**Tracked underwater dredging robot: product brief**

**Who needs it and why**
- Operators of channels, settling basins and water works need sludge cleared without draining the basin or sending divers in.
- A tracked machine on a tether crawls along the bottom, gathers sludge and sends it ashore. The operator stays on the bank and needs a picture of the ground ahead.

**Volume and maker**
- 20 a year, built to order.
- We are a steel fabrication shop. Dies, moulds and casting patterns are out at this volume.

**Size and handling**
- At most 2.8 m long, 1.2 m wide and 1.5 m high, ready to work and in any working position.
- At most 650 kg dry, craned from one hook.
- Mean ground pressure in air at most 25 kPa.

**Work**
- Clears a strip at least 700 mm wide in one pass.
- The cutting edge reaches 40 mm below the tracks and rises 300 mm above the ground, with 40 kg of silt.
- Slurry: up to 160 m³/h at low head, or 25 m of head (2.5 bar) at low flow. Solids to 40 mm.
- Travel: 3 m/min while dredging, 17 m/min at most.

**Loads**
- 3 kN rearward on the cutting edge.
- 2 kN steady pull from the hoses astern.
- 6 kN recovery pull, straight astern.

**Environment**
- Fresh water to 15 m, with sand, fibres and stones. IP68.

**It must connect to**
- The shore power unit: oil at 70 l/min and 16 MPa, G3/4 supply and return, G1/2 drain.
- Isolated 24 V, 20 A, with Ethernet.
- A 4 inch discharge hose with cam-and-groove ends.

**Design reasoning**

**What 70 litres of oil must do**

The shore unit gives 70 l/min at 16 MPa, or 18.7 kW. The electric supply gives 24 V × 20 A = 480 W. So oil does the work, and electricity runs valves, lamps, camera and control.

160 m³/h against 25 m would take 0.0444 m³/s × 25 m × 9.81 kN/m³ = 10.9 kW in the water alone. The brief asks for these as two ends of one curve, and I size the pump that way.

**The pump goes to the sludge**

A pump ashore would be easier to service. But 160 m³/h in a 100 mm bore runs at 5.7 m/s and loses about 0.33 m of head per metre of hose. Some 20 m of suction hose would use up most of what the atmosphere can push. The pump therefore rides on the deck, close behind the bucket.

It is a bought 4 inch wet end in chromium iron with an open 200 mm impeller and 42 mm free round it. A 28 cm³ piston motor turns it at up to 2,200 r/min, which takes 62 l/min. Its rated 60 N·m gives 13.8 kW at the shaft.

**Tracks wide enough for mud**

The belts are 180 mm wide on an 864 mm wheelbase. At an estimated 575 kg the mean pressure is 5,640 N / (2 × 0.18 × 0.864 m²) = 18 kPa. Belts of 120 mm would give 27 kPa and miss the limit.

Each ten-tooth sprocket has a pitch radius of 10 × 72 / (2π) = 115 mm and sits on a 315 cm³ orbital motor. Rated at 450 N·m, it pulls 3.9 kN. Grip sets the real limit: with an assumed friction of 0.6, 575 kg gives 3.4 kN in air, and less than 2.9 under water.

A coil spring lets each idler recoil 20 mm from stones, from about 5 kN preload to 8.5 kN. Two nuts at the abutment move the whole pack, so tensioning the belt leaves the preload alone. They also draw the idler back 40 mm to change a belt.

**Gathering without pinching stones**

The bucket is 800 mm wide and 784 mm inside. An auger of 250 mm diameter has left- and right-hand flights that bring sludge to a screen in the middle. The two hands stop 58 mm apart, so a stone just too big for the screen isn't pinched between them. A 6 mm gusset backs each inner end. At a pitch of 158 mm the flights reach 350 mm to each side and so cover the 700 mm strip; 140 mm would leave them 35 mm short at each end. The end discs sit outside them on the hubs, and a pad on the left cheek sets that bearing 8 mm further out to make room.

A motor in line with the auger would be simplest. But it is 320 mm long, so it would reach 720 mm from the centreline; with 500 mm of track on the other side that is 1,220 mm, too wide. I put the motor above the auger, pointing inboard, and drive by 16B chain on two 13-tooth sprockets in an oil-filled case. At the peak torque of 300 N·m the chain pulls 300 / 0.053 m = 5.7 kN.

Spherical roller bearings, 40 × 80 mm, accept the small misalignment of a welded bucket. The right one locates the auger and the left one floats about 2 mm each way.

**Lifting the bucket, and a suction pipe that turns with it**

The worst lift moment is with the lip lowered:
- about 125 kg of bucket, arms, auger and drive at 0.42 m: 0.5 kN·m
- 40 kg of silt at the lip, 0.56 m ahead of the pivot: 0.22 kN·m
- 3 kN on the lip, 0.40 m below the pivot: 1.2 kN·m

That is 1.9 kN·m. A 40/25 ram pulls on 766 mm², and its shortest lever, at the lowered end, is 0.215 m. One ram at 10 MPa gives 1.65 kN·m and falls short; two give 3.3. They also leave the middle free for the suction line. Check valves hold the load, and the ends of the stroke are the stops. But hoses link these valves to the rams, and a burst one would drop the bucket on whoever works under it. So a steel tie, 36 × 8 mm and stowed along the right lift arm, screws the raised bucket to the tower during service. Bucket and silt load it with about 0.8 kN·m / 0.19 m = 4.2 kN, or 23 MPa beside its slot, which takes up the welds' error. It isn't sized for the rams' push, so nobody goes under the bucket until the tie is on and the oil is shut off ashore.

The lift turns through 35 degrees. Only 85 mm of the suction hose is free between its pipes, so 25 degrees of lift would bend it to a radius of 195 mm, under two diameters. So a stainless swivel lies on the lift axis, and the hose takes only misalignment.

**Keeping water out of the bearings**

A spring-loaded compensator holds the chain case and the pump's bearing chamber 0.05 MPa above the water. A separate barrier chamber lies between the pump's face seal and its bearings. Vanes on the back of the impeller relieve the face seal. I estimate that 0.04 MPa of slurry pressure remains against 0.05 of oil; that margin is thin and must be tested.

The electronics sit in an aluminium vessel of 160 mm diameter and 5 mm wall. At 15 m its hoop stress is 0.15 × 160 / (2 × 5) = 2.4 MPa.

**Plate, sheet and lathe work for twenty a year**

- Hull, track frames, arms and flights are laser-cut S355, welded. The hull sides are 8 mm and the deck 5 mm.
- The body is 3 mm folded S235. It floods and drains, so it carries no water pressure.
- The lip and track sprockets are laser-cut 450 HB wear steel.
- The shafts and sleeves under the lip seals are stainless 420, hardened and ground there.
- Manifold and pump column are machined from aluminium.

Welding moves holes, so fits are finished afterwards or held by a jig. The pivot bosses are reamed in line, the lift arms are welded on one mandrel, and the auger hubs are bored in line.

Motors, rams, valves, wet end, belts, chain, bearings, lamps and camera are bought.

**Hoses that follow the lift**

The auger motor's two main hoses leave upright and arch back to the front wall, one inside the other, so they flex in the plane of the lift. Their least radius is estimated just above the 90 mm allowed. That is too close for an estimate: it has to be measured over the whole lift, and the hoses' lengths changed if it falls short. The travel hoses drop through the deck. Astern, a box-tube arm carries the tether past the tracks, and a hinged cradle trails on the ground under it.

**Assembly and service**

The hull is welded and painted with its track frames, then gets vessel, manifold, tracks and pump. The bucket is built complete with auger and chain drive, then pinned on. Body, hatch, camera, lamps, cradle and hose arm follow, and the oil bath is filled and bled last. Valves and vessel come out through a 770 × 262 mm roof opening. Outside cables unplug at the vessel's lid.

**Check against the brief**

- Length: met, 2.46 m with the bucket raised, its longest position.
- Width: met, 1,064 mm over the eaves.
- Height: met, 1,288 mm at the hose block on the mast.
- Mass: to be weighed. The budget was 500 kg; the estimate is 575 kg, over budget but under 650.
- One hook: four M16 eyes are provided; balance to be tested. The strength of eyes, posts and roof at the slings' angle must be worked out before the first lift.
- Ground pressure: 18 kPa at the estimated mass, met.
- Strip: to be tested. The edge cuts 784 mm and the auger's flights cover the middle 700, but sludge may still pack in the last 42 mm at each cheek. The outer 108 mm of each track runs on uncleared sludge.
- Edge: met, 54 mm below the tracks to 340 mm above the ground. The lift has the moment for 40 kg.
- Flow and head: to be tested.
- Solids: met at nominal size. The screen openings are 40 mm wide and span 17.8 degrees, which makes them 2 × 133 × sin 8.9° = 41 mm high at the inner face, still under the pump's 42. At 17 degrees they would be 39.3 mm high and stop a 40 mm stone. The width leaves nothing for paint or a tight cut, so it needs a plus tolerance. Nothing in the model cuts fibres; whether they wind round auger and impeller is to be tested.
- Speed: 8 l/min through 315 cm³ gives 18.3 m/min before leakage, so 17 needs 93% volumetric efficiency; to be tested. A tighter motor would pass the 17 allowed, so the valves' current has to be capped. 3 m/min takes 1.3 l/min a track; steady running that slow is to be tested too.
- 3 kN on the edge: met by the lift. With 2 kN of hose pull, grip leaves under 1 kN for pushing. Pushing 3 kN as well would take 5 / 0.6 = 8.3 kN of weight under water, more than 650 kg can give, and even alone 3 kN is just beyond the grip, so I ask the buyer how hard the tracks must push.
- 6 kN recovery: met by the arm. The lug's hole stands 80 mm above the middle of the arm's foot, which bends the arm there by 0.48 kN·m; over 15,000 mm³ that is 32 MPa, plus 8 MPa of tension, against a yield of 355. The 8 mm transom behind the foot is still to be calculated. The 2 kN hose pull is milder on the arm, but no clamp in the model ties the discharge hose to it yet; without one, that hose pulls on the pump's outlet.
- Depth and IP68: the shafts' lip seals are rated 0.5 MPa against 0.15; sealing to be tested. The valve hood's flat 3 mm wall, 130 mm high, sees 0.5 × 0.15 × 130² / 3² = 141 MPa, against 355.
- Connections: met for oil and discharge, with supply and return couplings that can't be swapped. The electric socket is rated 10 A, so each robot comes with a 10 A fuse and holder to go between the 20 A supply and the tether; about 5.3 A is used. Fuse and holder aren't in the model yet.
- Picture: met with the bucket level, when the camera sees ground from about 0.5 m ahead of the lip, or 0.65 m where the auger motor stands in the way, right of centre; its hoses hide a narrow strip. The bucket's top hides the lip itself, and more of the ground when raised.

The drives can't all run at top speed. Dredging shares the oil as 53 l/min for the pump at 1,900 r/min, 13 for the auger, 3 for the tracks and 1 for bleed. Full head, at 2,200 r/min, therefore leaves the auger only about 20 r/min.

design.py (build123d, millimetres) builds the pieces and their assembly, and ends with product, the parts list, where each made piece names the folder of its shop programs. Its other words: bodies: what moves as one, the first standing still; joins: how the copies of a body hold; joints: a tree, each at 0 in the pose drawn; stops: copies that meet at the end of a range; loops: pins that close a linkage; couples: gears, screws, belts and cables; rolls: how it runs on the floor; springs: their two ends; cables: drawn only; order: each copy with the way it comes from, and how far; show: about six seconds of the product at work; along: threaded on before the wire is fixed; yearly: how many are made in a year; spec: the ratings, loads, sizes and flows of such a product; drives: what moves each axis; tools: tool points with their payload. Part 1 of 6:

FILE: design.py
"""Tracked underwater dredging robot. +x is the robot's left, the bucket points to -y, and y = 0 is the idler axis."""
import math
from functools import cache

from build123d import *


# ---- Standard sizes ----
G18, G14, G12, G34, G4 = 9.73, 13.16, 20.96, 26.44, 113.03  # ISO 228 pipe threads
PITCH = {3: 0.5, 4: 0.7, 5: 0.8, 6: 1, 8: 1.25, 10: 1.5, 12: 1.75, 16: 2, 20: 1.5, 27: 2, 35: 1.5, G18: 0.907, G14: 1.337, G12: 1.814, G34: 1.814, G4: 2.309}
TAP_DRILL = {3: 2.5, 4: 3.3, 5: 4.2, 6: 5, 8: 6.8, 10: 8.5, 12: 10.2, 16: 14, 20: 18.5, 27: 25, G18: 8.8, G14: 11.8, G12: 19.1, G34: 24.5}
CLEAR = {3: 3.4, 4: 4.5, 5: 5.5, 6: 6.6, 8: 9, 10: 11, 12: 13.5, 16: 17.5}
SAE_A_PILOT, SAE_A_CIRCLE, MOTOR_SHAFT, SHAFT_COLLAR, SHAFT_END = 82.55, 106.4, 32, 12, 68  # SAE A flange of the orbital motors
SAE_A_BORE, SAE_A_FLANGE, MOTOR_FLUTE = 82.6, 20, 24  # the flange has plain holes; its nuts lie in flutes that begin so far from the middle
BONDED_SEAL = 12.7, 19, 1.5  # under the heads of the M12 screws in the chain case
MOTOR_KEY = MOTOR_SHAFT, 40, 45  # shaft, middle and length of the orbital motors' key
CLINCH = {4: (5.4, 7.9, 2), 6: (8.7, 11, 4)}  # self-clinching nuts: hole, body and its height
LOCK_WASHER, GASKET_SQUEEZE = (10.7, 16.6, 2), 0.2  # DIN 25201 pair for M10; flat gaskets lose a fifth
SEAT_GRIP, CUP_GRIP = 0.012, 0.08  # interference of bearings on their shafts, and of rubber cups, plugs and spring pins
SAE_B_PILOT, SAE_B_HOLES, SAE_B_SHAFT = 101.6, 146, 22.22  # SAE B flange and 7/8 inch keyed shaft of the pump motor
KEY = {22: (6, 6, 3.5), SAE_B_SHAFT: (6.35, 6.35, 3.6), 28: (8, 7, 4), 32: (10, 8, 5), 36: (10, 8, 5)}  # DIN 6885 and SAE J744 by shaft: width, height, depth in the shaft
FITTING = {G14: (13, 19, 11, 28, 52), G12: (20, 27, 17, 42, 76), G34: (28, 32, 22, 52, 92)}  # hose, across flats, stem, elbow height, reach
TUBE_R, MITRE, M6_THREAD, PORT_THREAD = 6, 45, 12, 14  # corners of box tube; pipe mitres; depths of blind threads
NUT_16, NIPPLE_THREAD = (24, 14.8), 6  # ISO 4032 M16 across flats and height; depth of the thread for a DIN 71412 M6 grease nipple

# ---- Tracks ----
GAUGE = 410  # from the middle of the robot to the middle of a track
BELT_WIDTH, LINK, LINKS, TEETH = 180, 72, 34, 10
WHEELBASE = (LINKS - TEETH) * LINK / 2
WHEEL_R, CARCASS, TREAD = 104, 22, 18
AXLE_Z = WHEEL_R + CARCASS + TREAD
FRAME_GAP, INNER_T, OUTER_T, FRAME_LOW, FRAME_TOP = 92, 8, 8, 70, 214
BRIDGE_T, BRIDGE_Y = 5, (130, 690)
NOSE_RIB_T, NOSE_RIB_AT, NOSE_RIB_RISE, NOSE_RIB = 6, (-20, 172), 6, [(0, 10), (120, 28), (210, 28), (350, 10)]  # start, slope, and depths along it
LUGS, LUG_HEIGHT, WINDOW = (24, 45), 18, (20, 38)  # the belt's guide lugs, between and over them, and its sprocket holes
MOTOR_RIB_T, MOTOR_RIB_Y, MOTOR_RIB_END = 6, (600, 640, 830, 886), 16  # start, full depth from and to, end; depth at the ends
ROLLER_D, ROLLER_WIDTH, ROLLER_WAIST, ROLLER_RECESS, IDLER_WAIST, TREAD_GAP, HUB_WIDTH = 100, 88, 60, 80, 72, 48, 70  # the treads straddle the lugs
ROLLER_Y = [WHEELBASE / 2 + k * 170 for k in (-1, 0, 1)]
ROLLER_Z = AXLE_Z - WHEEL_R + ROLLER_D / 2
WHEEL_BEARING, WHEEL_SEAL, BEARING_X, SEAL_X, SHIELD = (20, 47, 14), (25, 47, 8), 11, 27, (56, 3)  # 6204
YOKE_GAP, YOKE_T, CROSSHEAD_Y, CROSSHEAD_T, YOKE_Z = 74, 8, 114, 20, (120, 200)
GUIDE_D, GUIDE_Y, IDLER_HOLE = 30, (0, CROSSHEAD_Y + CROSSHEAD_T / 2), 25  # the yoke slides on two bushes a side
GUIDE_LENGTH, GUIDE_FLANGE = INNER_T + 2, (42, 4)  # the bushes' flanges lie outside the track plates, so both plates take a side load
DRAW_BACK = 40  # the idler goes so far back to change the belt: 80 of slack, of which the lugs or the teeth take 60
# The spring pack is preloaded on its own rod to 5 kN, and gives 8.5 kN at its stop; two nuts at the abutment move the whole pack to tension the belt
RECOIL, TAKE_UP, SPRING_Z, SPRING_D, SPRING_WIRE, SPRING_COILS, SPRING_FITTED, SPRING_FREE = 20, 10, 166, 66, 13, 11, 222, 250
SPRING_Y, SPRING_GUIDE, SPRING_SEAT = CROSSHEAD_Y + CROSSHEAD_T, (35, 5), (10, 8)  # the guide's tube; the seat's flange and spigot
SEAT_Y, ABUTMENT_T, ROD_Y, TENSION_ROD = SPRING_Y + SPRING_FITTED, 12, 90, 390
ABUTMENT_Y = math.ceil(SEAT_Y + SPRING_SEAT[0] + 2 * NUT_16[1] + DRAW_BACK)
SPROCKET_T, SPROCKET_CIRCLE, SPROCKET_HUB_D, SPROCKET_HUB_LENGTH, SPROCKET_FLANGE_T = 15, 92, 56, 58, 14
TRAVEL_MOTOR, WASHER_T = (116, 210), 6  # section and length; end washers
GUARD_T, GUARD_SPACER, GUARD_MIDDLE, GUARD_HALF, GUARD_Z = 4, 33, 465, 480, (62, 222)
GUARD_STUDS = [(WHEELBASE / 2 + k, 184) for k in (-170, -60, 100, 240)]
GUARD_SLOT, GUARD_HOLES = (WHEELBASE / 2 + 30, 106, 18, 10), [(WHEELBASE / 2 + k, 176) for k in (20, 190)] + [(86, 122)]  # place and size of the small slot; three spare holes
GUARD_X = FRAME_GAP / 2 + OUTER_T + GUARD_SPACER
INNER_X = GAUGE - FRAME_GAP / 2 - INNER_T  # inboard face of a track frame

# ---- Hull ----
HULL_X, HULL_T, HULL_FRONT, HULL_REAR = 302, 8, -70, 900
CROSS_TUBE, CROSS_Y, CROSS_Z = (60, 3), (345, 660), 172
DECK_Z, DECK_T, BULKHEAD_T, BULKHEAD_Y, BULKHEAD_LOW = 420, 5, 5, 350, 265
UNDER_DECK = DECK_Z - DECK_T
PIVOT_Y, PIVOT_Z, PIVOT_D, PIVOT_SHANK, BOSS_D, BUSH_D, BUSH_FLANGE = 105, 345, 25, 20, 50, 32, 2
PIVOT_PLAY, PIVOT_THREAD, PIVOT_HEAD, PIVOT_FLATS, GREASE_WAY = 0.8, 29, (40, 7), 36, 3  # the pivot nuts are tightened to 100 N m
RAM_PIN_HEAD, RAM_PIN_FLATS, PIN_STOP = (36, 6), 30, (30, 10)  # a welded stop keeps each ram pin from turning, so that it wears only in the ram's greased bush
RAM_X, RAM_EYE, RAM_BASE, TOWER_R = 325, 30, (55, 600), 30
# Four eyes for one hook over the centre of mass: on the towers, and on the roof over posts that stand on the hull's sides
EYE_BLOCK, TOWER_TOP, HOOK_Y, POST, POST_Y, POST_LEAN = (RAM_EYE + 2 * HULL_T, 25), 632, 305, (30, 3), 462, 6

# ---- Bucket, about the auger axis ----
LIFT_RANGE, ARM_REACH, ARM_ANGLE, ARM_T, ARM_TOP = (-10, 25), 520, 15, 12, 170
ARM_Y, ARM_Z = ARM_REACH * math.cos(math.radians(ARM_ANGLE)), ARM_REACH * math.sin(math.radians(ARM_ANGLE))
ARM_HOLES = [(230, 140), (420, 140)]  # for the boring fixture and the welding jig
ARM_RIB, ARM_RIB_AT = (180, 18), (290, 124)  # along the outside of each arm
# The service tie holds the raised bucket to the right tower: its hole in the arm; width, thickness, way to the slot, the slot's play and way to the stowing hole; the boss on the tower
SERVICE_AT, SERVICE_TIE, SERVICE_BOSS = (190, 150), (36, 8, 230, 10, 256), (55, 530)
TOWER_FACE = RAM_X + RAM_EYE / 2 + HULL_T
AUGER_Y, AUGER_Z = PIVOT_Y - ARM_Y, PIVOT_Z - ARM_Z
BUCKET_X, CHEEK_T, CHEEK_R = 400, 8, 147
MOUTH_X = BUCKET_X - CHEEK_T
SHELL_R, SHELL_T, FLOOR_ANGLE, ROOF_ANGLE, FLOOR_LENGTH, ROOF_LENGTH, LIP = 138, 5, 10, 62, 95, 115, 50
SHELF_X, SHELF_Z, SHELF_T, SHELF_REAR, RIB_X = 285, 160, 4, 205, 135
HOPPER_X, HOPPER_HALF, HOPPER_BACK, HOPPER_T = 118, 68, 200, 4
SCREEN_SLOT, SCREEN_SLOTS, SCREEN_BAR, SCREEN_ROW = 40, 5, (8, 16), (2.5, 20.3)  # two rows of square openings, between these angles; a deep bar backs each web
SCREEN_X = [(k - (SCREEN_SLOTS - 1) / 2) * (SCREEN_SLOT + SCREEN_BAR[0]) for k in range(SCREEN_SLOTS)]
PIPE_D, PIPE_WALL, STUB, HOSE_SPAN, HOSE_WALL, SWIVEL_LEG = 108, 4, 60, (210, 395), 7, 175  # DN 100 suction line
ROD_PIN = (117, 125)
RAM_BORE, RAM_ROD, RAM_STROKE, RAM_CLOSED, RAM_BARREL, RAM_PORTS = 40, 25, 150, 318, (70, 275), (88, 250)
RAM_RUN = Vector(0, AUGER_Y + ROD_PIN[0] - RAM_BASE[0], AUGER_Z + ROD_PIN[1] - RAM_BASE[1])
LINE_Y, LINE_Z, LINE_D, LINE_ENDS, CLAMP_X, CLAMP_T, SADDLE_X = -108, 200, 28, (-425, 325), (-215, 245), 25, (-330, -60, 60)
LINE_WALL, UNION_D, UNION_LENGTH, UNION_SUNK = 3, 32, 22, 18
POT_X, POT_Y, POT_D, POT_HEIGHT, POT_BASE, POT_SEAT_T = 420, 332, 128, 196, 66, 6
POT_PORTS = {"line": (G12, (0, -14, POT_HEIGHT)), "filler": (G14, (0, 24, POT_HEIGHT))}
POT_SCREWS = [(-10, 36), (-10, -36), (36, 0)]

# ---- Auger and its drive ----
AUGER_D, CORE_D, CORE_WALL, CORE_X, FLIGHT_PITCH, FLIGHT_T, FLIGHT_START, FLIGHT_HALVES = 250, 70, 5, 325, 158, 5, 32, 4  # the flights cover 700
GUSSET_T, GUSSET_TURN, GUSSET_FOOT, GUSSET_TIP = 6, 8, 56, (121, 12)  # behind the inner end of each hand, for a stone that jams in the screen with 4.8 kN
DISC_D, DISC_T, DISC_X, AUGER_HUB_X, HUB_CHAMFER, CROSS_PIN_X, CROSS_PIN_D, STUB_D, STUB_START, COLLAR_D = 180, 5, 352, 368, 1, 337, 12, 40, 305, 48
AUGER_BEARING, AUGER_SEAL, BEARING_IN, SEAL_IN, HOUSING_IN = (40, 80, 23), (48, 65, 8), 18, 33, 37  # 22208 and its seal, which lies between a shoulder and a circlip
HOUSING_MOUTH, SKIRT = COLLAR_D + 1, (CORE_D + 2, 82, 10)  # two narrow gaps with grease between them keep sand from the seal; the skirt over the hub: bore, outside, length
CAP_D, CAP_T, CAP_CIRCLE, HOUSING_D = 128, 8, 110, 94
CAP_RECESS, CAP_NIPPLE, CAP_VENT = 56, (0, -33), (0, 33)  # grease goes into the left housing from below; air and spent grease leave by a relief fitting above
BEARING_FLOAT = 2  # the left bearing slides so far each way, and takes up the welded bucket's error
CHAIN_PITCH, CHAIN_TEETH, CHAIN_SPAN, CHAIN_LEAN = 25.4, 13, 12.5, 10  # 16B chain; the span in pitches
CHAIN_ROLLER, CHAIN_PLATE = (15.88, 17), (21, 7)  # diameter and width; height and thickness of a side's plates
CHAIN_R = CHAIN_PITCH / 2 / math.sin(math.pi / CHAIN_TEETH)
CHAIN_CENTRES = CHAIN_SPAN * CHAIN_PITCH
DRIVE_Y, DRIVE_Z = CHAIN_CENTRES * math.sin(math.radians(CHAIN_LEAN)), CHAIN_CENTRES * math.cos(math.radians(CHAIN_LEAN))
CHAINWHEEL_X, CHAINWHEEL_LENGTH, CHAINWHEEL_T, CHAINWHEEL_HUB, CHAINWHEEL_BORE, MOTOR_WHEEL_LENGTH = 419, 54, 16, 70, 36, 64
AUGER_KEY_SEAT = CHAINWHEEL_BORE, CHAINWHEEL_X + 26.5, 50  # shaft, middle and length
CASE_Y, CASE_Z, CASE_CORNER, CASE_LAND, CASE_DEPTH = (-72, 130), (-72, 455), 36, 20, 76
BACK_T, GASKET_T, FLANGE_T, RIM_T, LID_T, FILLER_Y = 8, 2, 6, 3, 4, -4
CASE_SCREWS = [(y, z) for y in (CASE_Y[0] - 11, CASE_Y[1] + 11) for z in (-25, 85, 165, 285, 408)] + [(y, z) for y in (-28, 86) for z in (CASE_Z[0] - 11, CASE_Z[1] + 11)]
CASE_X = BUCKET_X + BACK_T  # outboard face of the case's back
SLIDE, SLIDE_T, SLIDE_TRAVEL, THIN_GASKET_T, SLIDE_SCREWS, JACK_GAP, JACK_T, JACK_PITCH = (146, 220), 15, 10, 1, (112, 176), 14, 15, 60
GASKET_GAP, THIN_GAP = (t * (1 - GASKET_SQUEEZE) for t in (GASKET_T, THIN_GASKET_T))
SLIDE_X = BUCKET_X - THIN_GAP - SLIDE_T / 2
DRIVE_X = SLIDE_X - SLIDE_T / 2 - THIN_GAP  # flange of the auger motor
CHAIN_X = DRIVE_X + SHAFT_COLLAR + MOTOR_WHEEL_LENGTH - CHAINWHEEL_T / 2
AUGER_MOTOR = (130, 320)

# ---- Pump; heights are above the floor ----
PUMP_X, PUMP_Y, OUTLET_X, OUTLET_Y = 145, PIVOT_Y, 325, 190
WEAR_T, VOLUTE_R, VOLUTE_TOP, VOLUTE_MOUTH, LOBE_R, SOCKET_TOP = 12, 154, 532, 206, 66, 556
VOLUTE_WALL, VOLUTE_FLOOR, THROAT, VOLUTE_RIBS, VOLUTE_PAD = 12, 19, 100, (205, 235, 305), (70, 44, 5)  # 42 free round the impeller, for the screen's 40
PUMP_FLANGE, PUMP_CIRCLE, PLATE_T, COLUMN_FLANGE_T, COLUMN_D, COLUMN_TOP = 264, 246, 10, 12, 168, 725
COLUMN_Z = VOLUTE_TOP + PLATE_T
BELL_D, BELL_SLOPE = 222, 40  # the cone from the flange up to the column
IMPELLER_D, VANES, IMPELLER_Z = 200, 3, (449, 484, 505, 518)  # vane tips, hub, shroud, top of the hub
# Back vanes spin the slurry behind the shroud, and take 0.16 MPa off the seal at 1900 r/min and 0.21 at 2200: at most 0.04 is left, against 0.05 of oil
BACK_VANES, BACK_VANE, BACK_VANE_GAP, PLATE_LOW = 8, (8, 6), 1, 520
PUMP_BEARING, PUMP_BEARING_Z, BEARING_SHOULDER = (35, 72, 17), 578, 64  # 7207 pair
SEAT_D, SEAT_Z, SEAT_T, SEAT_FLANGE, COLLAR_Z = 52, 528, 10, 6, 564  # the face seal
SEAT_CLAMP, SEAT_CIRCLE = (46, 80, 2.5), 66  # the ring that holds the seal's seat down, and its screws
LOCKNUT_Z = PUMP_BEARING_Z + 2 * PUMP_BEARING[2]
COUPLING_Z, COUPLING_D, COUPLING_HUB, COUPLING_GAP = LOCKNUT_Z + 12.5, 65, 35, 20  # jaw coupling size 28
PUMP_SHAFT_TOP = COUPLING_Z + COUPLING_HUB
COLUMN_FLAT, FRONT_FLAT, PORT_FLAT = 63, (0, -79, 650), (-81, 0, 696)  # height and middles of the column's flats
COLUMN_PORT, COLUMN_BLEED = ((PORT_FLAT[0], 0, z) for z in (680, 711))  # both seal on the flat; the bleed screw lies right under the motor's pilot
# A barrier chamber lies between the face seal and the bearings' own seal. It is filled and sampled through two plugs, which leave a cushion of air;
# a check valve lets the bath's pressure in, and nothing back
CHAMBER_D, CHAMBER_SPIGOT, CHAMBER_TOP, OIL_PLUG_R, FEED_R, FEED_D = 170, 8, 566, 91, 46, 5
PUMP_SEAL, PUMP_SEAL_Z, RING_SEAT = (45, 62, 7), CHAMBER_TOP + 1, (4.8, 4)
PUMP_MOTOR, PUMP_CHAMFER, PUMP_HEAD_Z, PUMP_PORT_Z, PUMP_PORT_X = 124, 20, (125, 160), (36, 78), -24
RISER_THREAD, RISER_TOP, COUPLER_LENGTH, COUPLER_TURN = 26, 693, 80, -10  # so turned, both cam arms swing clear of the body
SUCTION_X, SWIVEL_SPIGOT, SWIVEL_X, SWIVEL_LENGTH, SWIVEL_DEPTH, SWIVEL_D, JOURNAL_D = -48, 58, 30, 57, 53, 136, 112  # the swivel on the lift axis
KEEPER_T, KEEPER_GROOVE, KEEPER_CIRCLE, GUIDE_RING, GUIDE_RING_AT, SWIVEL_SEAL_AT = 6, 106, 124, (115, 15), 19, 41  # its keeper, guide ring and O-ring

# ---- Body ----
SHEET, BEND_R = 3, 4
BODY_FRONT, BODY_REAR, WAIST_X, BODY_X, WAIST_Z, CREASE_Z, ROOF_Z, SLOPE = 262, 830, 390, 480, 650, 860, 975, 35
SHOULDER_Z = WAIST_Z + BODY_X - WAIST_X
ROOF_Y = BODY_FRONT + (ROOF_Z - CREASE_Z) / math.tan(math.radians(SLOPE))
FOOT = 38
BODY_SCREWS = [(x, y) for y in (BODY_FRONT + 25, BODY_REAR + 24) for x in (-200, -120, -40, 40, 120, 200)]
GROMMETS = {"accumulator": (-245, 655), "auger A": (-105, 700), "auger B": (-165, 660), "pump A": (218, 810), "pump B": (-80, 787), "drain": (430, 800)}
SMALL_GROMMETS = {"lift A": (-165, 548), "lift B": (-215, 548)}
SLOPE_GROMMETS = {"depth gauge": (135, 150), "camera": (-135, 150), "left lamp": (255, 150), "right lamp": (-255, 150)}  # x, and up the slope
GROMMET, SMALL_GROMMET, CABLE_GROMMET = (22, 32), (15, 25), (8, 32)  # bore and hole; with the split grommet out, the hole passes the hose end or the 26 plug
SIDE_RIBS, LEDGE_Z, EAVE_Y = (395, 605), 855, (440, BODY_REAR)
HATCH_X, HATCH_Y, HATCH_HEIGHT, HATCH_FOOT = 395, (524, 796), 42, 28
HATCH_SCREWS = [(x, y) for y in (HATCH_Y[0] - 18, HATCH_Y[1] + 18) for x in (-350, -120, 120, 350)]
HANDLE_X, HANDLE, HANDLE_D, HANDLE_R = 300, (130, 55), 10, 20
BEACON, GAUGE_AT, PROBE_STUD = (-135, 570), (110, 570), 24
POD_MIDDLE, POD_HALF, POD_X, POD_Z, POD_RAKE, POD_SCREW_Y = 490, 330, 500, (390, 478, 565, 600), 32, (-180, -60, 60, 180)
POD_SLOPE = math.degrees(math.atan2(POD_Z[2] - POD_Z[1], POD_X - WAIST_X - SHEET))
POD_LID, POD_LID_SCREWS, POD_PAD_Y, POD_EAR_Y, POD_RAIL_D, POD_RAIL_UP, RAIL_BLOCK = (270, 80), (246, 56), -180, 190, 12, 14, (22, 18, 12)
POD_PANEL, POD_PANEL_Y = (100, 60, 2), 50  # raised on the lid
LAMP_X, LAMP_Y, LAMP_Z, LAMP_D, LAMP_DEPTH, LAMP_FOOT, STIRRUP_Z, LAMP_SCREWS = 350, 358, 1078, 152, 64, (28, 84), 986, 40
BRACKET_T, BRACKET_R, BRACKET_SCREW_UP, STIRRUP_SCREWS = 5, 8, 52, 80
PEDESTAL, PEDESTAL_Y, PEDESTAL_Z, PEDESTAL_FOOT_T, CAMERA_PLATE_T = (120, 80), 368, (995, 1085), 5, 6
PEDESTAL_UP = (PEDESTAL_Y - BODY_FRONT) / math.cos(math.radians(SLOPE))
PEDESTAL_DRAIN = 12  # at the pedestal's lowest inside edge, through its foot and into the body
PEDESTAL_DRAIN_DOWN = (PEDESTAL[1] / 2 - SHEET) / math.cos(math.radians(SLOPE)) - PEDESTAL_DRAIN / 2
PEDESTAL_HEAD, PEDESTAL_SCREWS, CAMERA_SCREWS = (126, 86, 4), (152, 70), (102, 62)
PEDESTAL_PAD, LENS_DIP, LENS_NOSE, DOME_R = (108, 28, 4), 35, 22, 18
MAST, MAST_Y, MAST_TOP, MAST_PLATE_T, JUNCTION, COCK_X, COCK_HEIGHT = 40, 462, 1232, 8, (104, 60, 48), 260, 75
COCK_SCREWS = 76
ACCUMULATOR, ACCUMULATOR_SCREWS = (-385, 740), (112, 36)
LIFT_VALVE, LIFT_VALVE_AT = (100, 70, 100), (-190, 60)

# ---- Valves and electrics ----
MANIFOLD, MANIFOLD_Y, VALVE_PITCH, GALLERY_D = (360, 130, 115), 560, 50, 16
LEVEL = {"B": 25, "P": 45, "A": 65, "T": 85}
MANIFOLD_THREAD, CORD_R = 17, 14
# Four-way cavity M27 x 2: a seat for the O-ring, the thread, and a step for each port from T down to B (diameter, depth), so that no seal crosses a port
CAVITY_MOUTH, CAVITY_THREAD, CAVITY_STEPS, CAVITY_CONE = (30, 2.5), 15, [(25, 38), (23, 55), (21, 78), (19, 99)], 118
STATIONS = {name: (k - 2.5) * VALVE_PITCH for k, name in enumerate(("right travel", "auger", "lift", "relief", "pump", "left travel"))}
VALVES = {name: x for name, x in STATIONS.items() if name != "relief"}
MANIFOLD_SCREWS, HOOD_SCREWS = (310, 100), [(x, y) for y in (-56, 56) for x in (-150, -90, -30, 30, 90, 150)] + [(-171, 0), (171, 0)]
HOOD, HOOD_FLANGE_T, HOOD_TOP_T, CORD, CORD_PATH, CORD_GROOVE = (314, 84, 130), 8, 5, 5, (322, 92), (6.5, 3.9)
HOOD_Z = DECK_Z + MANIFOLD[2]
VESSEL_X, VESSEL_Y, VESSEL_D, VESSEL_WALL, VESSEL_LENGTH, VESSEL_CAP, VESSEL_CAP_T, SPIGOT, TIE_CIRCLE = 282, 690, 160, 5, 330, 196, 12, 16, 176
VESSEL_TOP = DECK_Z + 2 * VESSEL_CAP_T + VESSEL_LENGTH
SOCKETS = {"tether": (0, -54), "camera": (-48, -24), "valves": (-16, -24), "right lamp": (16, -24), "left lamp": (48, -24), "depth gauge": (0, 54)}
LID_SOCKET, LID_PLUG = 20, 36  # heights of the wet-mate connectors on the lid
CHASSIS, CHASSIS_T, CHASSIS_SCREWS, STANDOFF = (130, 292), 2, [(-35, 20), (35, 20)], 8
CHASSIS_Z = VESSEL_TOP - VESSEL_CAP_T - SPIGOT
BOARD, BOARD_HOLES, BOARD_DOWN, PLC, PLC_DOWN, TILT_DOWN, PROBE_DOWN = (110, 130, 1.6), (100, 120), 165, (88, 100, 48), 120, 228, 272
PLUGS = {"tether": (0, 54), "camera": (-44, 32), "valves": (-13, 32), "right lamp": (22, 32), "left lamp": (38, 32), "PLC": (-22, -52), "sense": (22, -52)}  # on the board

# ---- Hose arm and cradle ----
BOOM, BOOM_WALL, BOOM_Z, BOOM_RISE, BOOM_LENGTH, BOOM_FOOT, BOOM_FOOT_T, BOOM_SCREWS = (80, 60), 3, 345, 5, 890, (170, 134), 12, (130, 90)
TRANSOM_LOW, TRANSOM_FLANGE, TRANSOM_R = 250, 50, 15
TIP, TIP_T, TETHER_BLOCK, TETHER_SCREWS = (200, 130), 8, (192, 40, 48), 104
DOUBLER, DOUBLER_AT = (120, 36), BOOM_LENGTH - 70  # on both sides of the arm's end
TETHER_PORTS = {"supply": (G34, 28), "return": (G34, -28), "drain": (G12, 76), "cable": (20, -76)}  # thread and x
TETHER_PORT_Z, TETHER_THREAD = 26, 15
TETHER_LUG, TETHER_LUG_T, SHACKLE_HOLE = (60, 50), 12, 22  # inside and beyond the arm's end; it takes the tether's cable grip and the recovery rope
BOOM_GROMMET, CABLE_HOLE = 600, 30  # the tether cable runs inside the arm from here
CRADLE_X, CRADLE_TUBE, CRADLE_Y, CRADLE_Z = 366, 30, (1320, 1610), 8
HEEL_RAKE, HEEL_LENGTH = 25, 110  # the raked heel rides over a ledge astern
CRADLE_PIN, CRADLE_HOLE, CRADLE_GAP, CRADLE_RISE = (868, 443), 10.5, 32, 21.8  # it trails on the ground from a hinge on the deck
CRADLE_PATH = [(CRADLE_PIN[0] - 18, CRADLE_PIN[1]), (1010, CRADLE_PIN[1]), (1560, 215), (1700, 75)]
CRADLE_WALL, CRADLE_BEND = 3, 120
CRADLE_DRAIN, CRADLE_DRAIN_AT = 8, 16  # in each tube's underside, so far from its low end and just above the plug
CRADLE_DROP, CRADLE_STOP, CRADLE_STOP_ARM = 5, (40, 8), 105  # craned, the cradle hangs so many degrees lower, on pads between its lugs
CRADLE_RIB_Y, CRADLE_RIB_Z, CRADLE_RIB = 1375, (20, 265), 14

X, Y, Z = Vector(1, 0, 0), Vector(0, 1, 0), Vector(0, 0, 1)
SIDES = (1, -1)  # left, right
UP, DOWN = (Align.CENTER, Align.CENTER, Align.MIN), (Align.CENTER, Align.CENTER, Align.MAX)


# ---- Sketch and feature helpers ----
def polar(r, degrees):
    return r * math.cos(math.radians(degrees)), r * math.sin(math.radians(degrees))


def tangent(degrees, along, r=SHELL_R):
    """The point that lies so far, anticlockwise, along the tangent to a circle."""
    return tuple(a + b for a, b in zip(polar(r, degrees), polar(along, degrees + 90)))


def grid(width, height):
    return [(a * width / 2, b * height / 2) for a in SIDES for b in SIDES]


def ring(diameter, count, start=0):
    return [polar(diameter / 2, start + k * 360 / count) for k in range(count)]


def bend(before, corner, after, r):
    """Start, middle and end of the arc that rounds a corner."""
    a, b = (before - corner).normalized(), (after - corner).normalized()
    half = math.radians(a.get_angle(b)) / 2
    return corner + a * r / math.tan(half), corner + (a + b).normalized() * (r / math.sin(half) - r), corner + b * r / math.tan(half)


def outline(*corners, chamfers=False):
    """A polygon; a third number rounds that corner, or chamfers it."""
    spots, runs, edges = [Vector(c[0], c[1]) for c in corners], [], []
    for k, (spot, corner) in enumerate(zip(spots, corners)):
        near = spots[k - 1], spots[(k + 1) % len(spots)]
        if len(corner) < 3:
            runs.append([spot])
        elif chamfers:
            runs.append([spot + (p - spot).normalized() * corner[2] for p in near])
        else:
            runs.append(bend(near[0], spot, near[1], corner[2]))
    for run, following in zip(runs, runs[1:] + runs[:1]):
        if len(run) > 1:
            edges.append(Edge.make_three_point_arc(*run) if len(run) == 3 else Edge.make_line(*run))
        if (following[0] - run[-1]).length > 1e-6:
            edges.append(Edge.make_line(run[-1], following[0]))
    face = Face(Wire(edges))
    return face if face.normal_at().Z > 0 else -face


def section(*corners):
    """Half section of a round piece about z: (diameter, z) or (diameter, z, chamfer)."""
    return Plane.XZ * outline(*((c[0] / 2, *c[1:]) for c in corners), chamfers=True)


def folded(plane, path, t, r, ends):
    """Sheet that lies left of path on plane, bent at inner radius r. ends: from and to along the plane's normal, once or for each point."""
    spots = [plane.from_local_coords(p) for p in path]
    ends = ends if isinstance(ends, list) else [ends] * len(path)
    normal, solids, start = plane.z_dir, [], spots[0]
    for k in range(1, len(spots)):
        left, stop = normal.cross(spots[k] - spots[k - 1]).normalized() * t, spots[k]
        if k < len(spots) - 1:
            next_left = normal.cross(spots[k + 1] - spots[k]).normalized() * t
            stop, middle, leave = bend(*spots[k - 1:k + 2], r + t * (left.dot(spots[k + 1] - spots[k]) > 0))
            inside = [stop + left, middle + (left + next_left).normalized() * t, leave + next_left]
            rim = [Edge.make_three_point_arc(stop, middle, leave), Edge.make_line(leave, inside[2]), Edge.make_three_point_arc(*inside), Edge.make_line(inside[0], stop)]
            solids.append(Solid.extrude(Face(Wire(rim)).translate(normal * ends[k][0]), normal * (ends[k][1] - ends[k][0])))
        flat = [start + normal * ends[k - 1][0], stop + normal * ends[k][0], stop + normal * ends[k][1], start + normal * ends[k - 1][1]]
        solids.append(Solid.extrude(Face(Wire.make_polygon(flat)), left))
        start = leave if k < len(spots) - 1 else stop
    return solids[0].fuse(*solids[1:], tol=1e-5).clean()


def drill(d, depth):
    Cylinder(d / 2, depth, align=DOWN, mode=Mode.SUBTRACT)


def tap(d, depth):
    """A blind thread; its core hole goes three pitches further."""
    drill(d, depth)
    drill(TAP_DRILL[d], depth + round(3 * PITCH[d]))


def holes(d, spots):
    with Locations(*spots):
        Circle(d / 2, mode=Mode.SUBTRACT)


def keyway_reach(bore):
    _, height, depth = KEY[bore]
    return bore / 2 + height - depth + 0.3


def keyway(bore, start, stop):
    with Locations((0, 0, start)):
        Box(keyway_reach(bore), KEY[bore][0], stop - start, align=(Align.MIN, Align.CENTER, Align.MIN), mode=Mode.SUBTRACT)


def key_shape(shaft, z, length):
    """A round-ended key that lies in its seat on the +x side of a shaft."""
    width, height, depth = KEY[shaft]
    seat = Plane((shaft / 2 - depth, 0, z), x_dir=Z, z_dir=X)
    face = outline(*((x, y, width / 2) for x, y in ((-length / 2, -width / 2), (length / 2, -width / 2), (length / 2, width / 2), (-length / 2, width / 2))))
    return Solid.extrude(seat * face, X * height)


def at(point, z=Z, x=None):
    """The place that puts a piece's origin on point, with its z and x that way."""
    z = Vector(z)
    return Plane(tuple(point), x_dir=x if x is not None else Y if abs(z.X) > 0.9 else X, z_dir=z).location


def on_slope(x, up, out=0):
    """A place on the body's sloped front, so far up from the crease."""
    y, z = polar(1, SLOPE)
    return at((x, BODY_FRONT + up * y - out * z, CREASE_Z + up * z + out * y), (0, -z, y))


# ---- Standard and bought parts ----
@cache
def make_screw(standard, d, length):
    with BuildPart() as screw:
        if standard == "ISO4017":
            flats, height = {6: (10, 4), 8: (13, 5.3), 10: (16, 6.4), 12: (18, 7.5), 16: (24, 10)}[d]
            with BuildSketch():
                RegularPolygon(flats / 2, 6, major_radius=False)
            extrude(amount=height)
        else:
            across, height = ({6: (10.5, 3.3), 8: (14, 4.4), 10: (17.5, 5.5)}[d]) if standard == "ISO7380" else ({3: 5.5, 4: 7, 5: 8.5, 6: 10, 8: 13, 10: 16, 12: 18}[d], d)
            revolve(section((0, 0), (across, 0), (across, height, height * 0.6 if standard == "ISO7380" else d / 10), (0, height)), Axis.Z)
            with BuildSketch(Plane.XY.offset(height)):
                RegularPolygon(0.31 * d if standard == "ISO7380" else 0.4 * d, 6, major_radius=False)
            extrude(amount=-height * 0.55, mode=Mode.SUBTRACT)
        Cylinder(d / 2, length, align=DOWN)
    return screw.part


@cache
def make_nut(d):
    """With a nylon insert."""
    flats, height, overall = {6: (10, 5.2, 7), 8: (13, 6.8, 9.2), 10: (16, 8.4, 11.4), 12: (18, 10.8, 14.4), 16: (24, 14.8, 19.6), 20: (30, 18, 24)}[d]
    with BuildPart() as nut:
        with BuildSketch():
            RegularPolygon(flats / 2, 6, major_radius=False)
            Circle(d / 2, mode=Mode.SUBTRACT)
        extrude(amount=height)
        revolve(section((d, height), (0.94 * flats, height), (0.94 * flats, overall, 0.07 * flats), (d, overall)), Axis.Z)
    return nut.part


@cache
def make_plain_nut():
    flats, height = NUT_16
    with BuildPart() as nut:
        with BuildSketch():
            RegularPolygon(flats / 2, 6, major_radius=False)
            Circle(8, mode=Mode.SUBTRACT)
        extrude(amount=height)
    return nut.part


@cache
def make_grease_nipple():
    with BuildPart() as nipple:
        revolve(section((0, -5.5), (6, -5.5), (6, 0), (4.5, 0), (4.5, 6), (6.5, 7.5), (6.5, 9), (4, 10.5), (0, 10.5)), Axis.Z)
        with BuildSketch():
            RegularPolygon(3.5, 6, major_radius=False)
        extrude(amount=3)
    return nipple.part


def make_grease_relief():
    with BuildPart() as relief:
        revolve(section((0, -5.5), (6, -5.5), (6, 0), (7, 0), (7, 8, 1), (0, 8)), Axis.Z)
        with BuildSketch():
            RegularPolygon(4.5, 6, major_radius=False)
        extrude(amount=5)
    return relief.part


@cache
def make_bleed_screw():
    with BuildPart() as screw:
        revolve(section((0, -7), (G18, -7), (G18, 0), (7, 0), (7, 12), (5, 12), (5, 15), (6.5, 16), (5, 20), (0, 20)), Axis.Z)
        with BuildSketch():
            RegularPolygon(7, 6, major_radius=False)
        extrude(amount=6)
    return screw.part


@cache
def make_clinch_nut(d):
    hole, body, height = CLINCH[d]
    with BuildPart() as nut:
        revolve(section((d, -0.9), (hole, -0.9), (hole, 0), (body, 0), (body, height), (d, height)), Axis.Z)
    return nut.part


@cache
def make_ring(bore, outside, width):
    """Washers, bearing rings, bands and the like."""
    with BuildPart() as part:
        with BuildSketch():
            Circle(outside / 2)
            if bore:
                Circle(bore / 2, mode=Mode.SUBTRACT)
        extrude(amount=width)
    return part.part


@cache
def make_rod(d, length):
    with BuildPart() as rod:
        Cylinder(d / 2, length, align=DOWN)
    return rod.part


def make_inner_ring(bore, outside, width):
    return make_ring(bore, round(bore + 0.32 * (outside - bore), 1), width)


def make_outer_ring(bore, outside, width):
    return make_ring(round(bore + 0.32 * (outside - bore), 1) + 0.2, outside, width)


@cache
def make_lip_seal(shaft, outside, width):
    """Two sprung lips back to back: the water's pressure closes one, and the oil's the other."""
    shaft, outside = shaft - 0.4, outside + 0.2  # as it is before fitting
    side = [(outside, 0), (outside - 4, 0), (outside - 4, width / 2 - 1), (shaft + 5, width / 2 - 1), (shaft + 5, 0.5), (shaft, 0.5), (shaft, 1.5)]
    with BuildPart() as seal:
        revolve(section(*side, (shaft + 2, width / 2), *((across, width - z) for across, z in reversed(side))), Axis.Z)
    return seal.part


@cache
def make_circlip(bore, outside, width):
    with BuildPart() as clip:
        with BuildSketch():
            Circle(outside / 2)
            Circle(bore / 2, mode=Mode.SUBTRACT)
            Rectangle(outside, outside / 8, align=(Align.MIN, Align.CENTER), mode=Mode.SUBTRACT)
        extrude(amount=width)
    return clip.part


@cache
def make_o_ring(bore, cord):
    with BuildPart() as seal:
        Torus((bore + cord) / 2, cord / 2)
    return seal.part


@cache
def make_key(shaft, length):
    with BuildPart() as key:
        add(key_shape(shaft, 0, length))
    return key.part


@cache
def make_grommet(bore, hole):
    with BuildPart() as grommet:
        revolve(section((bore, 4, 1), (hole + 12, 4, 2), (hole + 12, 0), (hole, 0), (hole, -SHEET), (hole + 3, -SHEET), (hole - 1, -SHEET - 4), (bore, -SHEET - 4)), Axis.Z)
    return grommet.part


@cache
def make_hose_end(thread, elbow):
    """A crimped hose end with a swivel stud; an elbow's ferrule points along x."""
    hose, flats, stem, height, reach = FITTING[thread]
    ferrule = 2 * hose
    with BuildPart() as end:
        with BuildLine() as way:
            if elbow:
                FilletPolyline((0, 0, 0), (0, 0, height), (reach, 0, height), radius=stem)
            else:
                Line((0, 0, 0), (0, 0, reach - hose / 2))
        with BuildSketch():
            Circle(stem / 2)
        sweep(path=way.line)
        with BuildSketch():
            RegularPolygon(flats / 2, 6, major_radius=False)
        extrude(amount=hose * 0.7)
        Cylinder(thread / 2, 12, align=DOWN)
        with Locations(at((reach, 0, height), X) if elbow else at((0, 0, reach - hose / 2))):
            Cylinder(hose * 0.68, ferrule, align=DOWN)
        with BuildSketch():
            Circle(hose * 0.28)
        sweep(path=way.line, mode=Mode.SUBTRACT)
        drill(hose * 0.56, 12)
    return end.part


@cache
def make_plug(thread):
    with BuildPart() as plug:
        Cylinder(thread / 2, 8 if thread == G18 else 10, align=DOWN)
        with BuildSketch():
            RegularPolygon(thread / 4, 6, major_radius=False)
        extrude(amount=-5, mode=Mode.SUBTRACT)
    return plug.part


def make_tube_plug():
    grip = CRADLE_TUBE - 2 * CRADLE_WALL + CUP_GRIP
    with BuildPart() as plug:
        revolve(section((grip - 5, -12), (grip, -12, 1), (grip, 0), (CRADLE_TUBE, 0), (CRADLE_TUBE, 4, 1.5), (0, 4), (0, 0), (grip - 5, 0)), Axis.Z)
    return plug.part


@cache
def make_gland():
    with BuildPart() as gland:
        revolve(section((8, -8), (20, -8), (20, 0), (23, 0), (23, 28, 4), (8, 28)), Axis.Z)
        with BuildSketch(Plane.XY, Plane.XY.offset(12)):
            RegularPolygon(12, 6, major_radius=False)
            Circle(4, mode=Mode.SUBTRACT)
        extrude(amount=7)
    return gland.part


def make_hose_clamp():
    d = PIPE_D + 2 * HOSE_WALL
    with BuildPart() as clamp:
        add(make_ring(d, d + 3, 20))
        with Locations((0, d / 2 + 6, 10)):
            Cylinder(6, 44, rotation=(0, 90, 0))
    return clamp.part


def make_lifting_eye():
    with BuildPart() as eye:
        Cylinder(17.5, 13, align=UP)
        Cylinder(8, 27, align=DOWN)
        with Locations(at((0, 0, 34), X)):
            Torus(24.5, 7)
    return eye.part


def make_track_belt():
    def along(links):
        """A place on the inner face, so many links from the rear of the sprocket; z points outward."""
        half, run = divmod(links + TEETH / 4, LINKS / 2)
        turn = min(run, TEETH / 2) * 360 / TEETH - 90
        y, z = polar(1, turn)
        way = -1 if half % 2 else 1
        centre = WHEELBASE / 2 - max(run - TEETH / 2, 0) * LINK
        return Plane((0, WHEELBASE / 2 + way * (centre + WHEEL_R * y), way * WHEEL_R * z), x_dir=X, z_dir=(0, way * y, way * z)).location

    with BuildPart() as tread:
        with BuildSketch(Plane.YZ):
            add(outline((-19, CARCASS - 3), (19, CARCASS - 3), (11, CARCASS + TREAD), (-11, CARCASS + TREAD)))
        extrude(amount=BELT_WIDTH / 4 - 5, both=True)
    with BuildPart() as guide:
        with BuildSketch(Plane.YZ):
            add(outline((-15, 3), (15, 3), (8, -LUG_HEIGHT), (-8, -LUG_HEIGHT)))
        extrude(amount=(LUGS[1] - LUGS[0]) / 4, both=True)
    with BuildPart() as belt:
        with BuildSketch(Plane.YZ):
            with Locations((WHEELBASE / 2, 0)):
                SlotCenterToCenter(WHEELBASE, 2 * (WHEEL_R + CARCASS))
                SlotCenterToCenter(WHEELBASE, 2 * WHEEL_R, mode=Mode.SUBTRACT)
        extrude(amount=BELT_WIDTH / 2, both=True)
        with Locations(*(along(k + 0.5 + s / 4) * Pos(s * (BELT_WIDTH / 4 + 5), 0) for k in range(LINKS) for s in SIDES)):
            add(tread.part)
        with Locations(*(along(k + 0.5) * Pos(s * sum(LUGS) / 4, 0) for k in range(LINKS) for s in SIDES)):
            add(guide.part)
        with Locations(*(along(k) * Pos(0, 0, CARCASS / 2) for k in range(LINKS))):
            Box(*WINDOW, 3 * CARCASS, mode=Mode.SUBTRACT)
    return belt.part


def motor_ports(size, length):
    return [Vector(s * 24, size / 2, 42 - length) for s in SIDES]


@cache
def make_orbital_motor(size, length):
    """The flange is at z = 0, the shaft points to +z and the ports to +y."""
    with BuildPart() as motor:
        with BuildSketch():
            RectangleRounded(112, 112, 18)
            holes(CLEAR[12], ring(SAE_A_CIRCLE, 4, 45))
        extrude(amount=-SAE_A_FLANGE)
        Cylinder(SAE_A_PILOT / 2, 6, align=UP)
        gerotor = 90 - length
        revolve(section((0, -SAE_A_FLANGE), (size - 26, -SAE_A_FLANGE), (size - 8, -36), (size - 8, gerotor), (0, gerotor)), Axis.Z)
        for start, stop in ((0.2, 0.54), (0.55, 0.6), (0.61, 0.8), (0.81, 0.99)):  # bearing case, wear plate, gear set and valve plate
            with BuildSketch(Plane.XY.offset(round(start * gerotor))):
                RectangleRounded(size - 4, size - 4, 30)
            extrude(amount=round(stop * gerotor) - round(start * gerotor))
        with BuildSketch(Plane.XY.offset(gerotor)):
            RectangleRounded(size, size, 18)
        extrude(amount=-82)
        with BuildSketch(Plane.XY.offset(-length)):
            with Locations(*grid(size - 36, size - 36)):
                RegularPolygon(11, 6)
            Circle(size / 4)
        extrude(amount=8)
        with Locations((0, 0, 6)):
            drill(40.2, 46)
        with BuildSketch(Plane.XY.offset(-SAE_A_FLANGE)):
            with PolarLocations(0, 4):
                add(outline((MOTOR_FLUTE, MOTOR_FLUTE, 16), (size, 2), (size, size), (2, size)))  # the flutes flare, to give a spanner room
        extrude(amount=gerotor / 2 + SAE_A_FLANGE, mode=Mode.SUBTRACT)
        with BuildSketch(Plane.XY.offset(-length)):  # the end cover is scooped out between the bosses of its screws
            with PolarLocations(size / 2, 2):
                add(outline((1, 30 - size / 2), (1, size / 2 - 30), (-10, size / 2 - 40, 8), (-10, 40 - size / 2, 8)))
        extrude(amount=44, mode=Mode.SUBTRACT)
        with Locations(*(at(p, Y) for p in motor_ports(size, length))):
            drill(G12, 16)
        with Locations(at((0, size / 2, 76 - length), Y)):
            drill(G14, 14)
    return motor.part


@cache
def make_motor_shaft():
    with BuildPart() as shaft:
        revolve(section((0, -40), (40, -40), (40, SHAFT_COLLAR), (MOTOR_SHAFT, SHAFT_COLLAR), (MOTOR_SHAFT, SHAFT_END, 1), (10, SHAFT_END), (10, SHAFT_END - 24), (0, SHAFT_END - 24)), Axis.Z)
        add(key_shape(*MOTOR_KEY))
    return shaft.part

def make_ram_barrel():
    """The base eye is at the origin, about x; the rod leaves along +z and the ports face +y."""
    start, stop = RAM_BARREL
    with BuildPart() as barrel:
        with BuildSketch(Plane.YZ):
            Circle(24)
            Rectangle(34, start, align=(Align.CENTER, Align.MIN))
            Circle(PIVOT_D / 2, mode=Mode.SUBTRACT)
        extrude(amount=RAM_EYE / 2 - 0.5, both=True)
        revolve(section((0, start), (RAM_BORE + 10, start, 3), (RAM_BORE + 10, stop, 2), (RAM_ROD + 0.1, stop), (RAM_ROD + 0.1, stop - 22), (RAM_BORE, stop - 22),
                        (RAM_BORE, start + 11), (0, start + 11)), Axis.Z)
        with Locations(*(at((0, 36, z), Y) for z in RAM_PORTS)):
            Cylinder(11, 14, align=DOWN)
            drill(G14, 12.5)
        with Locations(at((0, -24, 0), -Y)):
            add(make_grease_nipple())
    return barrel.part


def make_ram_rod():
    """The rod's eye is at the origin, and the piston lies toward -z."""
    piston = RAM_BARREL[0] + 11 - RAM_CLOSED
    with BuildPart() as rod:
        revolve(section((0, piston), (RAM_BORE - 0.1, piston), (RAM_BORE - 0.1, piston + 22), (RAM_ROD, piston + 22), (RAM_ROD, -18), (0, -18)), Axis.Z)
        with BuildSketch(Plane.YZ):
            Circle(24)
            Circle(PIVOT_D / 2, mode=Mode.SUBTRACT)
        extrude(amount=RAM_EYE / 2 - 0.5, both=True)
        with Locations(at((0, 24, 0), Y)):
            add(make_grease_nipple())
    return rod.part


def chain_roller(k):
    """Where roller k lies, with the auger's sprocket at the origin and the motor's on +x."""
    half, run = divmod(k, CHAIN_TEETH / 2 + CHAIN_SPAN)
    x, y = polar(CHAIN_R, 90 + min(run, CHAIN_TEETH / 2) * 360 / CHAIN_TEETH)
    x += max(run - CHAIN_TEETH / 2, 0) * CHAIN_PITCH
    return (CHAIN_CENTRES - x, -y) if half else (x, y)


def make_chain():
    rollers, (across, width), (height, t) = [chain_roller(k) for k in range(round(CHAIN_TEETH + 2 * CHAIN_SPAN))], CHAIN_ROLLER, CHAIN_PLATE
    with BuildPart() as chain:
        with BuildSketch(Plane.XY.offset(width / 2), Plane.XY.offset(-width / 2 - t)):
            with Locations((CHAIN_CENTRES / 2, 0)):
                SlotCenterToCenter(CHAIN_CENTRES, 2 * CHAIN_R + 14)
                SlotCenterToCenter(CHAIN_CENTRES, 2 * CHAIN_R - 14, mode=Mode.SUBTRACT)
            with Locations(*rollers):
                Circle(height / 2)
        extrude(amount=t)
        with Locations(*rollers):
            Cylinder(across / 2, width)
    return chain.part


def make_chainwheel(bore, length, teeth_at, recess=0):
    with BuildPart() as sprocket:
        with BuildSketch(Plane.XY.offset(teeth_at)):
            Circle(CHAIN_R + 5)
            with PolarLocations(CHAIN_R, CHAIN_TEETH):
                add(outline((8, -12), (8, 12), (-8.2, 7.2, 7.3), (-8.2, -7.2, 7.3)), mode=Mode.SUBTRACT)
        extrude(amount=CHAINWHEEL_T / 2, both=True)
        Cylinder(CHAINWHEEL_HUB / 2, length, align=UP)
        Hole(bore / 2)
        keyway(bore, 0, length)
        if recess:
            with Locations((0, 0, length)):
                drill(46, recess)
    return sprocket.part


def make_chain_sprocket():
    return make_chainwheel(CHAINWHEEL_BORE, CHAINWHEEL_LENGTH, CHAIN_X - CHAINWHEEL_X)


def make_motor_sprocket():
    return make_chainwheel(MOTOR_SHAFT, MOTOR_WHEEL_LENGTH, MOTOR_WHEEL_LENGTH - CHAINWHEEL_T / 2, WASHER_T)


def make_compensator():
    with BuildPart() as pot:
        revolve(Plane.XZ * outline((0, POT_BASE), (POT_D / 2, POT_BASE, 8), (POT_D / 2, POT_HEIGHT - 22, 14), (POT_D / 2 - 22, POT_HEIGHT, 14), (0, POT_HEIGHT)), Axis.Z)
        with Locations(*(Rot(0, 0, turn) * at((POT_D / 2 - 8, 0, POT_HEIGHT - 24), (2, 0, 1), Y) for turn in range(30, 360, 60))):  # facets round the shoulder
            Box(POT_D, POT_D, 20, align=UP, mode=Mode.SUBTRACT)
        for size, spot in POT_PORTS.values():
            with Locations(spot):
                drill(size, 16)
    return pot.part


def make_compensator_base():
    with BuildPart() as base:
        revolve(section((0, 0), (92, 0), (92, POT_BASE - 20), (108, POT_BASE - 14), (108, POT_BASE), (0, POT_BASE)), Axis.Z)
        with Locations(*(at((x, y, 0), -Z) for x, y in POT_SCREWS)):
            drill(8, 16)
    return base.part


OUTLET = (OUTLET_X - PUMP_X, OUTLET_Y - PUMP_Y)


def throat(r, half):
    """A channel to the outlet, whose outer side leaves the circle r on a tangent, clockwise."""
    turn = math.degrees(math.atan2(OUTLET[1], OUTLET[0]) + math.acos((r - half) / math.hypot(*OUTLET)))
    side = Vector(polar(half, turn))
    add(outline(polar(r - 2 * half, turn), polar(r, turn), tuple(Vector(OUTLET) + side)[:2], tuple(Vector(OUTLET) - side)[:2]))
    with Locations(OUTLET):
        Circle(half)


def make_volute():
    """About the pump's axis, at the heights it has on the robot. The casing is concentric."""
    low, (wide, high, proud) = DECK_Z + WEAR_T, VOLUTE_PAD
    height = VOLUTE_TOP - low
    with BuildPart() as volute:
        with BuildSketch(Plane.XY.offset(low)) as plan:
            Circle(VOLUTE_R)
            throat(VOLUTE_R, LOBE_R)
            fillet([v for v in plan.vertices() if abs(math.hypot(v.X, v.Y) - VOLUTE_R) < 0.01 and 0 < v.Y < OUTLET[1]], 12)
        extrude(amount=height)
        fillet(volute.edges().filter_by(Plane.XY), 8)
        with Locations((*OUTLET, VOLUTE_TOP - 10)):
            Cylinder(LOBE_R - 2, SOCKET_TOP - VOLUTE_TOP + 10, align=UP)
        with Locations(*((Rot(0, 0, turn) * Pos(VOLUTE_R, 0, low + height / 2)) for turn in VOLUTE_RIBS)):
            Box(14, 10, height - 24)
        with Locations((0, 4 - VOLUTE_R, low + height / 2)):
            Box(wide, 2 * (proud + 4), high)
        with BuildSketch(Plane.XY.offset(low + VOLUTE_FLOOR)):
            Circle(VOLUTE_R - VOLUTE_WALL)
            throat(VOLUTE_R - VOLUTE_WALL, THROAT / 2)
        extrude(amount=height - 2 * VOLUTE_FLOOR, mode=Mode.SUBTRACT)
        with Locations((0, 0, VOLUTE_TOP)):
            drill(VOLUTE_MOUTH, height)
            with Locations(*ring(PUMP_CIRCLE, 8, 2.5)):
                drill(8, 14)
        with Locations((*OUTLET, SOCKET_TOP)):
            drill(G4, RISER_THREAD)
            drill(THROAT, 60)
        with Locations(*(at((x, y, low), -Z) for x, y in ring(PUMP_CIRCLE, 4, 45))):
            drill(10, 14)
    return volute.part


def make_wear_plate():
    with BuildPart() as plate:
        revolve(section((100, DECK_Z), (PUMP_FLANGE, DECK_Z), (PUMP_FLANGE, DECK_Z + WEAR_T), (VOLUTE_MOUTH - 0.1, DECK_Z + WEAR_T), (VOLUTE_MOUTH - 0.1, IMPELLER_Z[0] - 1, 1),
                        (100, IMPELLER_Z[0] - 1, 4)), Axis.Z)
        with Locations(*ring(PUMP_CIRCLE, 4, 45)):
            Hole(CLEAR[10] / 2, 2 * DECK_Z)
    return plate.part


def make_impeller():
    (tips, hub, shroud, top), (width, height) = IMPELLER_Z, BACK_VANE
    back = PLATE_LOW - BACK_VANE_GAP - height
    with BuildPart() as impeller:
        with BuildSketch(Plane.XY.offset(tips)):
            for turn in range(0, 360, 360 // VANES):
                with BuildLine():
                    ThreePointArc(polar(52, turn), polar(77, turn + 55), polar(IMPELLER_D / 2 - 1, turn + 105))
                    Line(polar(IMPELLER_D / 2 - 1, turn + 105), polar(IMPELLER_D / 2 - 1, turn + 92))
                    ThreePointArc(polar(IMPELLER_D / 2 - 1, turn + 92), polar(83, turn + 46), polar(60, turn - 4))
                    Line(polar(60, turn - 4), polar(52, turn))
                make_face()
        extrude(amount=shroud - tips)
        revolve(section((28, hub), (50, hub), (70, shroud), (IMPELLER_D, shroud), (IMPELLER_D, back), (50, back), (50, top), (28, top)), Axis.Z)
        with BuildSketch(Plane.XY.offset(back)):
            with PolarLocations(IMPELLER_D / 2 - 0.5, BACK_VANES):
                Rectangle(IMPELLER_D / 2 - 27, width, align=(Align.MAX, Align.CENTER))
        extrude(amount=height)
        keyway(28, hub, top)
    return impeller.part


def make_locknut():
    with BuildPart() as nut:
        with BuildSketch():
            Circle(26)
            Circle(35 / 2, mode=Mode.SUBTRACT)
            with PolarLocations(26, 4):
                Rectangle(4, 5, mode=Mode.SUBTRACT)
        extrude(amount=8)
        chamfer(nut.faces().sort_by(Axis.Z)[0].outer_wire().edges().filter_by(GeomType.CIRCLE), 1)
        revolve(section((44, 0), (54, 0), (54, 3)), Axis.Z, mode=Mode.SUBTRACT)
    return nut.part


PUMP_PORTS = {**{level: (G12, Vector(PUMP_PORT_X, -PUMP_MOTOR / 2, z), -Y) for level, z in zip("AB", PUMP_PORT_Z)},
              "drain": (G12, Vector(PUMP_MOTOR / 2, -10, 34), X), "drain in": (G14, Vector(-PUMP_MOTOR / 2, -22, 100), -X)}


def make_pump_motor():
    with BuildPart() as motor:
        with BuildSketch():
            Circle(PUMP_MOTOR / 2 + 6)
            SlotCenterToCenter(SAE_B_HOLES, 28, rotation=90)
            make_hull()
            holes(CLEAR[12], [(0, s * SAE_B_HOLES / 2) for s in SIDES])
        extrude(amount=16)
        with BuildSketch(Plane.XY.offset(16)) as body:
            Rectangle(PUMP_MOTOR, PUMP_MOTOR)
            chamfer(body.vertices(), PUMP_CHAMFER)
        extrude(amount=PUMP_HEAD_Z[0] - 16)
        with BuildSketch(Plane.XY.offset(PUMP_HEAD_Z[0])):
            RectangleRounded(164, PUMP_MOTOR + 2, 34)
        extrude(amount=PUMP_HEAD_Z[1] - PUMP_HEAD_Z[0])
        Cylinder(SAE_B_PILOT / 2, 9, align=DOWN)
        with Locations(at((0, 0, -9), -Z)):
            drill(30.2, 49)
        for size, spot, way in PUMP_PORTS.values():
            with Locations(at(spot, way)):
                drill(size, 16)
        with Locations(at((0, -PUMP_MOTOR / 2, 96), -Y)):
            Cylinder(9, 5, align=UP)
            with Locations((0, 0, 5)):
                drill(8, 4)
    return motor.part


def make_pump_motor_handle():
    """A bent bar on the corner of the motor that lies toward +x."""
    corner = (PUMP_MOTOR - PUMP_CHAMFER) / math.sqrt(2)
    with BuildPart() as handle:
        with BuildLine(Plane.XZ):
            FilletPolyline((corner, 118), (corner + 10, 118), (corner + 30, 58), (corner + 10, 30), (corner, 30), radius=6)
        with BuildSketch(Plane((corner, 0, 118), z_dir=X)):
            Circle(3)
        sweep()
    return handle.part


def make_pump_motor_cover():
    with BuildPart() as cover:
        with BuildSketch(Plane.XY.offset(PUMP_HEAD_Z[1])):
            RectangleRounded(160, PUMP_MOTOR - 2, 32)
        extrude(amount=18)
        chamfer(cover.edges().group_by(Axis.Z)[-1], 3)
        with BuildSketch(Plane.XY.offset(PUMP_HEAD_Z[1] + 18)):
            RectangleRounded(124, 86, 20)
        extrude(amount=-5, mode=Mode.SUBTRACT)
    return cover.part


def make_pump_motor_shaft():
    with BuildPart() as shaft:
        revolve(section((0, -41), (SAE_B_SHAFT, -41, 1), (SAE_B_SHAFT, -10), (30, -10), (30, 40), (0, 40)), Axis.Z)
        add(key_shape(SAE_B_SHAFT, -27, 24))
    return shaft.part


def make_pump_coupling():
    upper, length, bore = COUPLING_HUB + COUPLING_GAP, 2 * COUPLING_HUB + COUPLING_GAP, SAE_B_SHAFT + 0.02
    with BuildPart() as coupling:
        revolve(section((22, 0), (COUPLING_D, 0, 1), (COUPLING_D, length, 1), (bore, length), (bore, upper), (30, upper), (30, COUPLING_HUB), (22, COUPLING_HUB)), Axis.Z)
        keyway(22, 0, COUPLING_HUB)
        keyway(SAE_B_SHAFT, upper, length)
    return coupling.part


def make_face_seal_seat():
    with BuildPart() as seat:
        revolve(section((37, 0), (SEAT_D + CUP_GRIP, 0), (SEAT_D + CUP_GRIP, SEAT_FLANGE), (44, SEAT_FLANGE), (44, SEAT_T), (37, SEAT_T)), Axis.Z)
    return seat.part


def make_coupler():
    """Cam-and-groove coupler, type D; z = 0 is its threaded end."""
    with BuildPart() as coupler:
        revolve(section((G4, 0), (130, 0, 3), (130, 10), (142, 10, 2), (142, 18, 1), (138, 18), (138, COUPLER_LENGTH - 14), (142, COUPLER_LENGTH - 14, 1), (142, COUPLER_LENGTH, 3), (120.4, COUPLER_LENGTH),
                        (120.4, RISER_THREAD + 6), (100, RISER_THREAD + 6), (100, RISER_THREAD), (G4, RISER_THREAD)), Axis.Z)
        for turn in (0, 180):
            with BuildSketch(Plane.XZ.rotated((0, 0, turn))):
                add(outline((66, 66), (88, 66, 8), (88, 40, 10), (80, -22, 2), (73, -22, 2), (75, 36, 4), (66, 40)))
            extrude(amount=9, both=True)
            with Locations(Rot(0, 0, turn) * at((78, 0, -31), Y)):  # pull ring
                Torus(12, 1.5)
    return coupler.part


def make_hose_tail():
    """Cam-and-groove plug, type E, with its 102 shank for the 4 inch discharge hose."""
    with BuildPart() as tail:
        revolve(section((100, 0), (120, 0, 2), (120, 14), (112, 18), (112, 26), (120, 30), (120, 66), (124, 66), (124, 72), (102, 76), (102, 112), (105, 114), (105, 120), (102, 122),
                        (102, 164), (105, 166), (105, 184, 3), (90, 184), (90, 60), (100, 30)), Axis.Z)
    return tail.part


def make_lamp():
    """The beam points along +z; the tilt screws lie on x."""
    with BuildPart() as lamp:
        front = LAMP_DEPTH / 2 + 6
        revolve(section((0, front - LAMP_DEPTH), (LAMP_D - 20, front - LAMP_DEPTH, 10), (LAMP_D - 20, front - 20), (LAMP_D, front - 20, 2), (LAMP_D, front, 4), (124, front), (120, front - 3), (106, front - 3),
                        (106, front - 24), (0, front - 24)), Axis.Z)
        Cylinder(11, LAMP_D + 2, rotation=(0, 90, 0))
        with Locations(*(at((s * (LAMP_D / 2 + 1), 0, 0), s * X) for s in SIDES)):
            drill(8, 16)
        with Locations(*((x, y, front) for x, y in ring(134, 6, 30))):
            drill(8, 2)
            Cylinder(3, 2, align=DOWN)  # the bezel's screws
            drill(2.5, 1.5)
    return lamp.part


LEDS = ring(32, 3, 90) + ring(76, 9, 10)
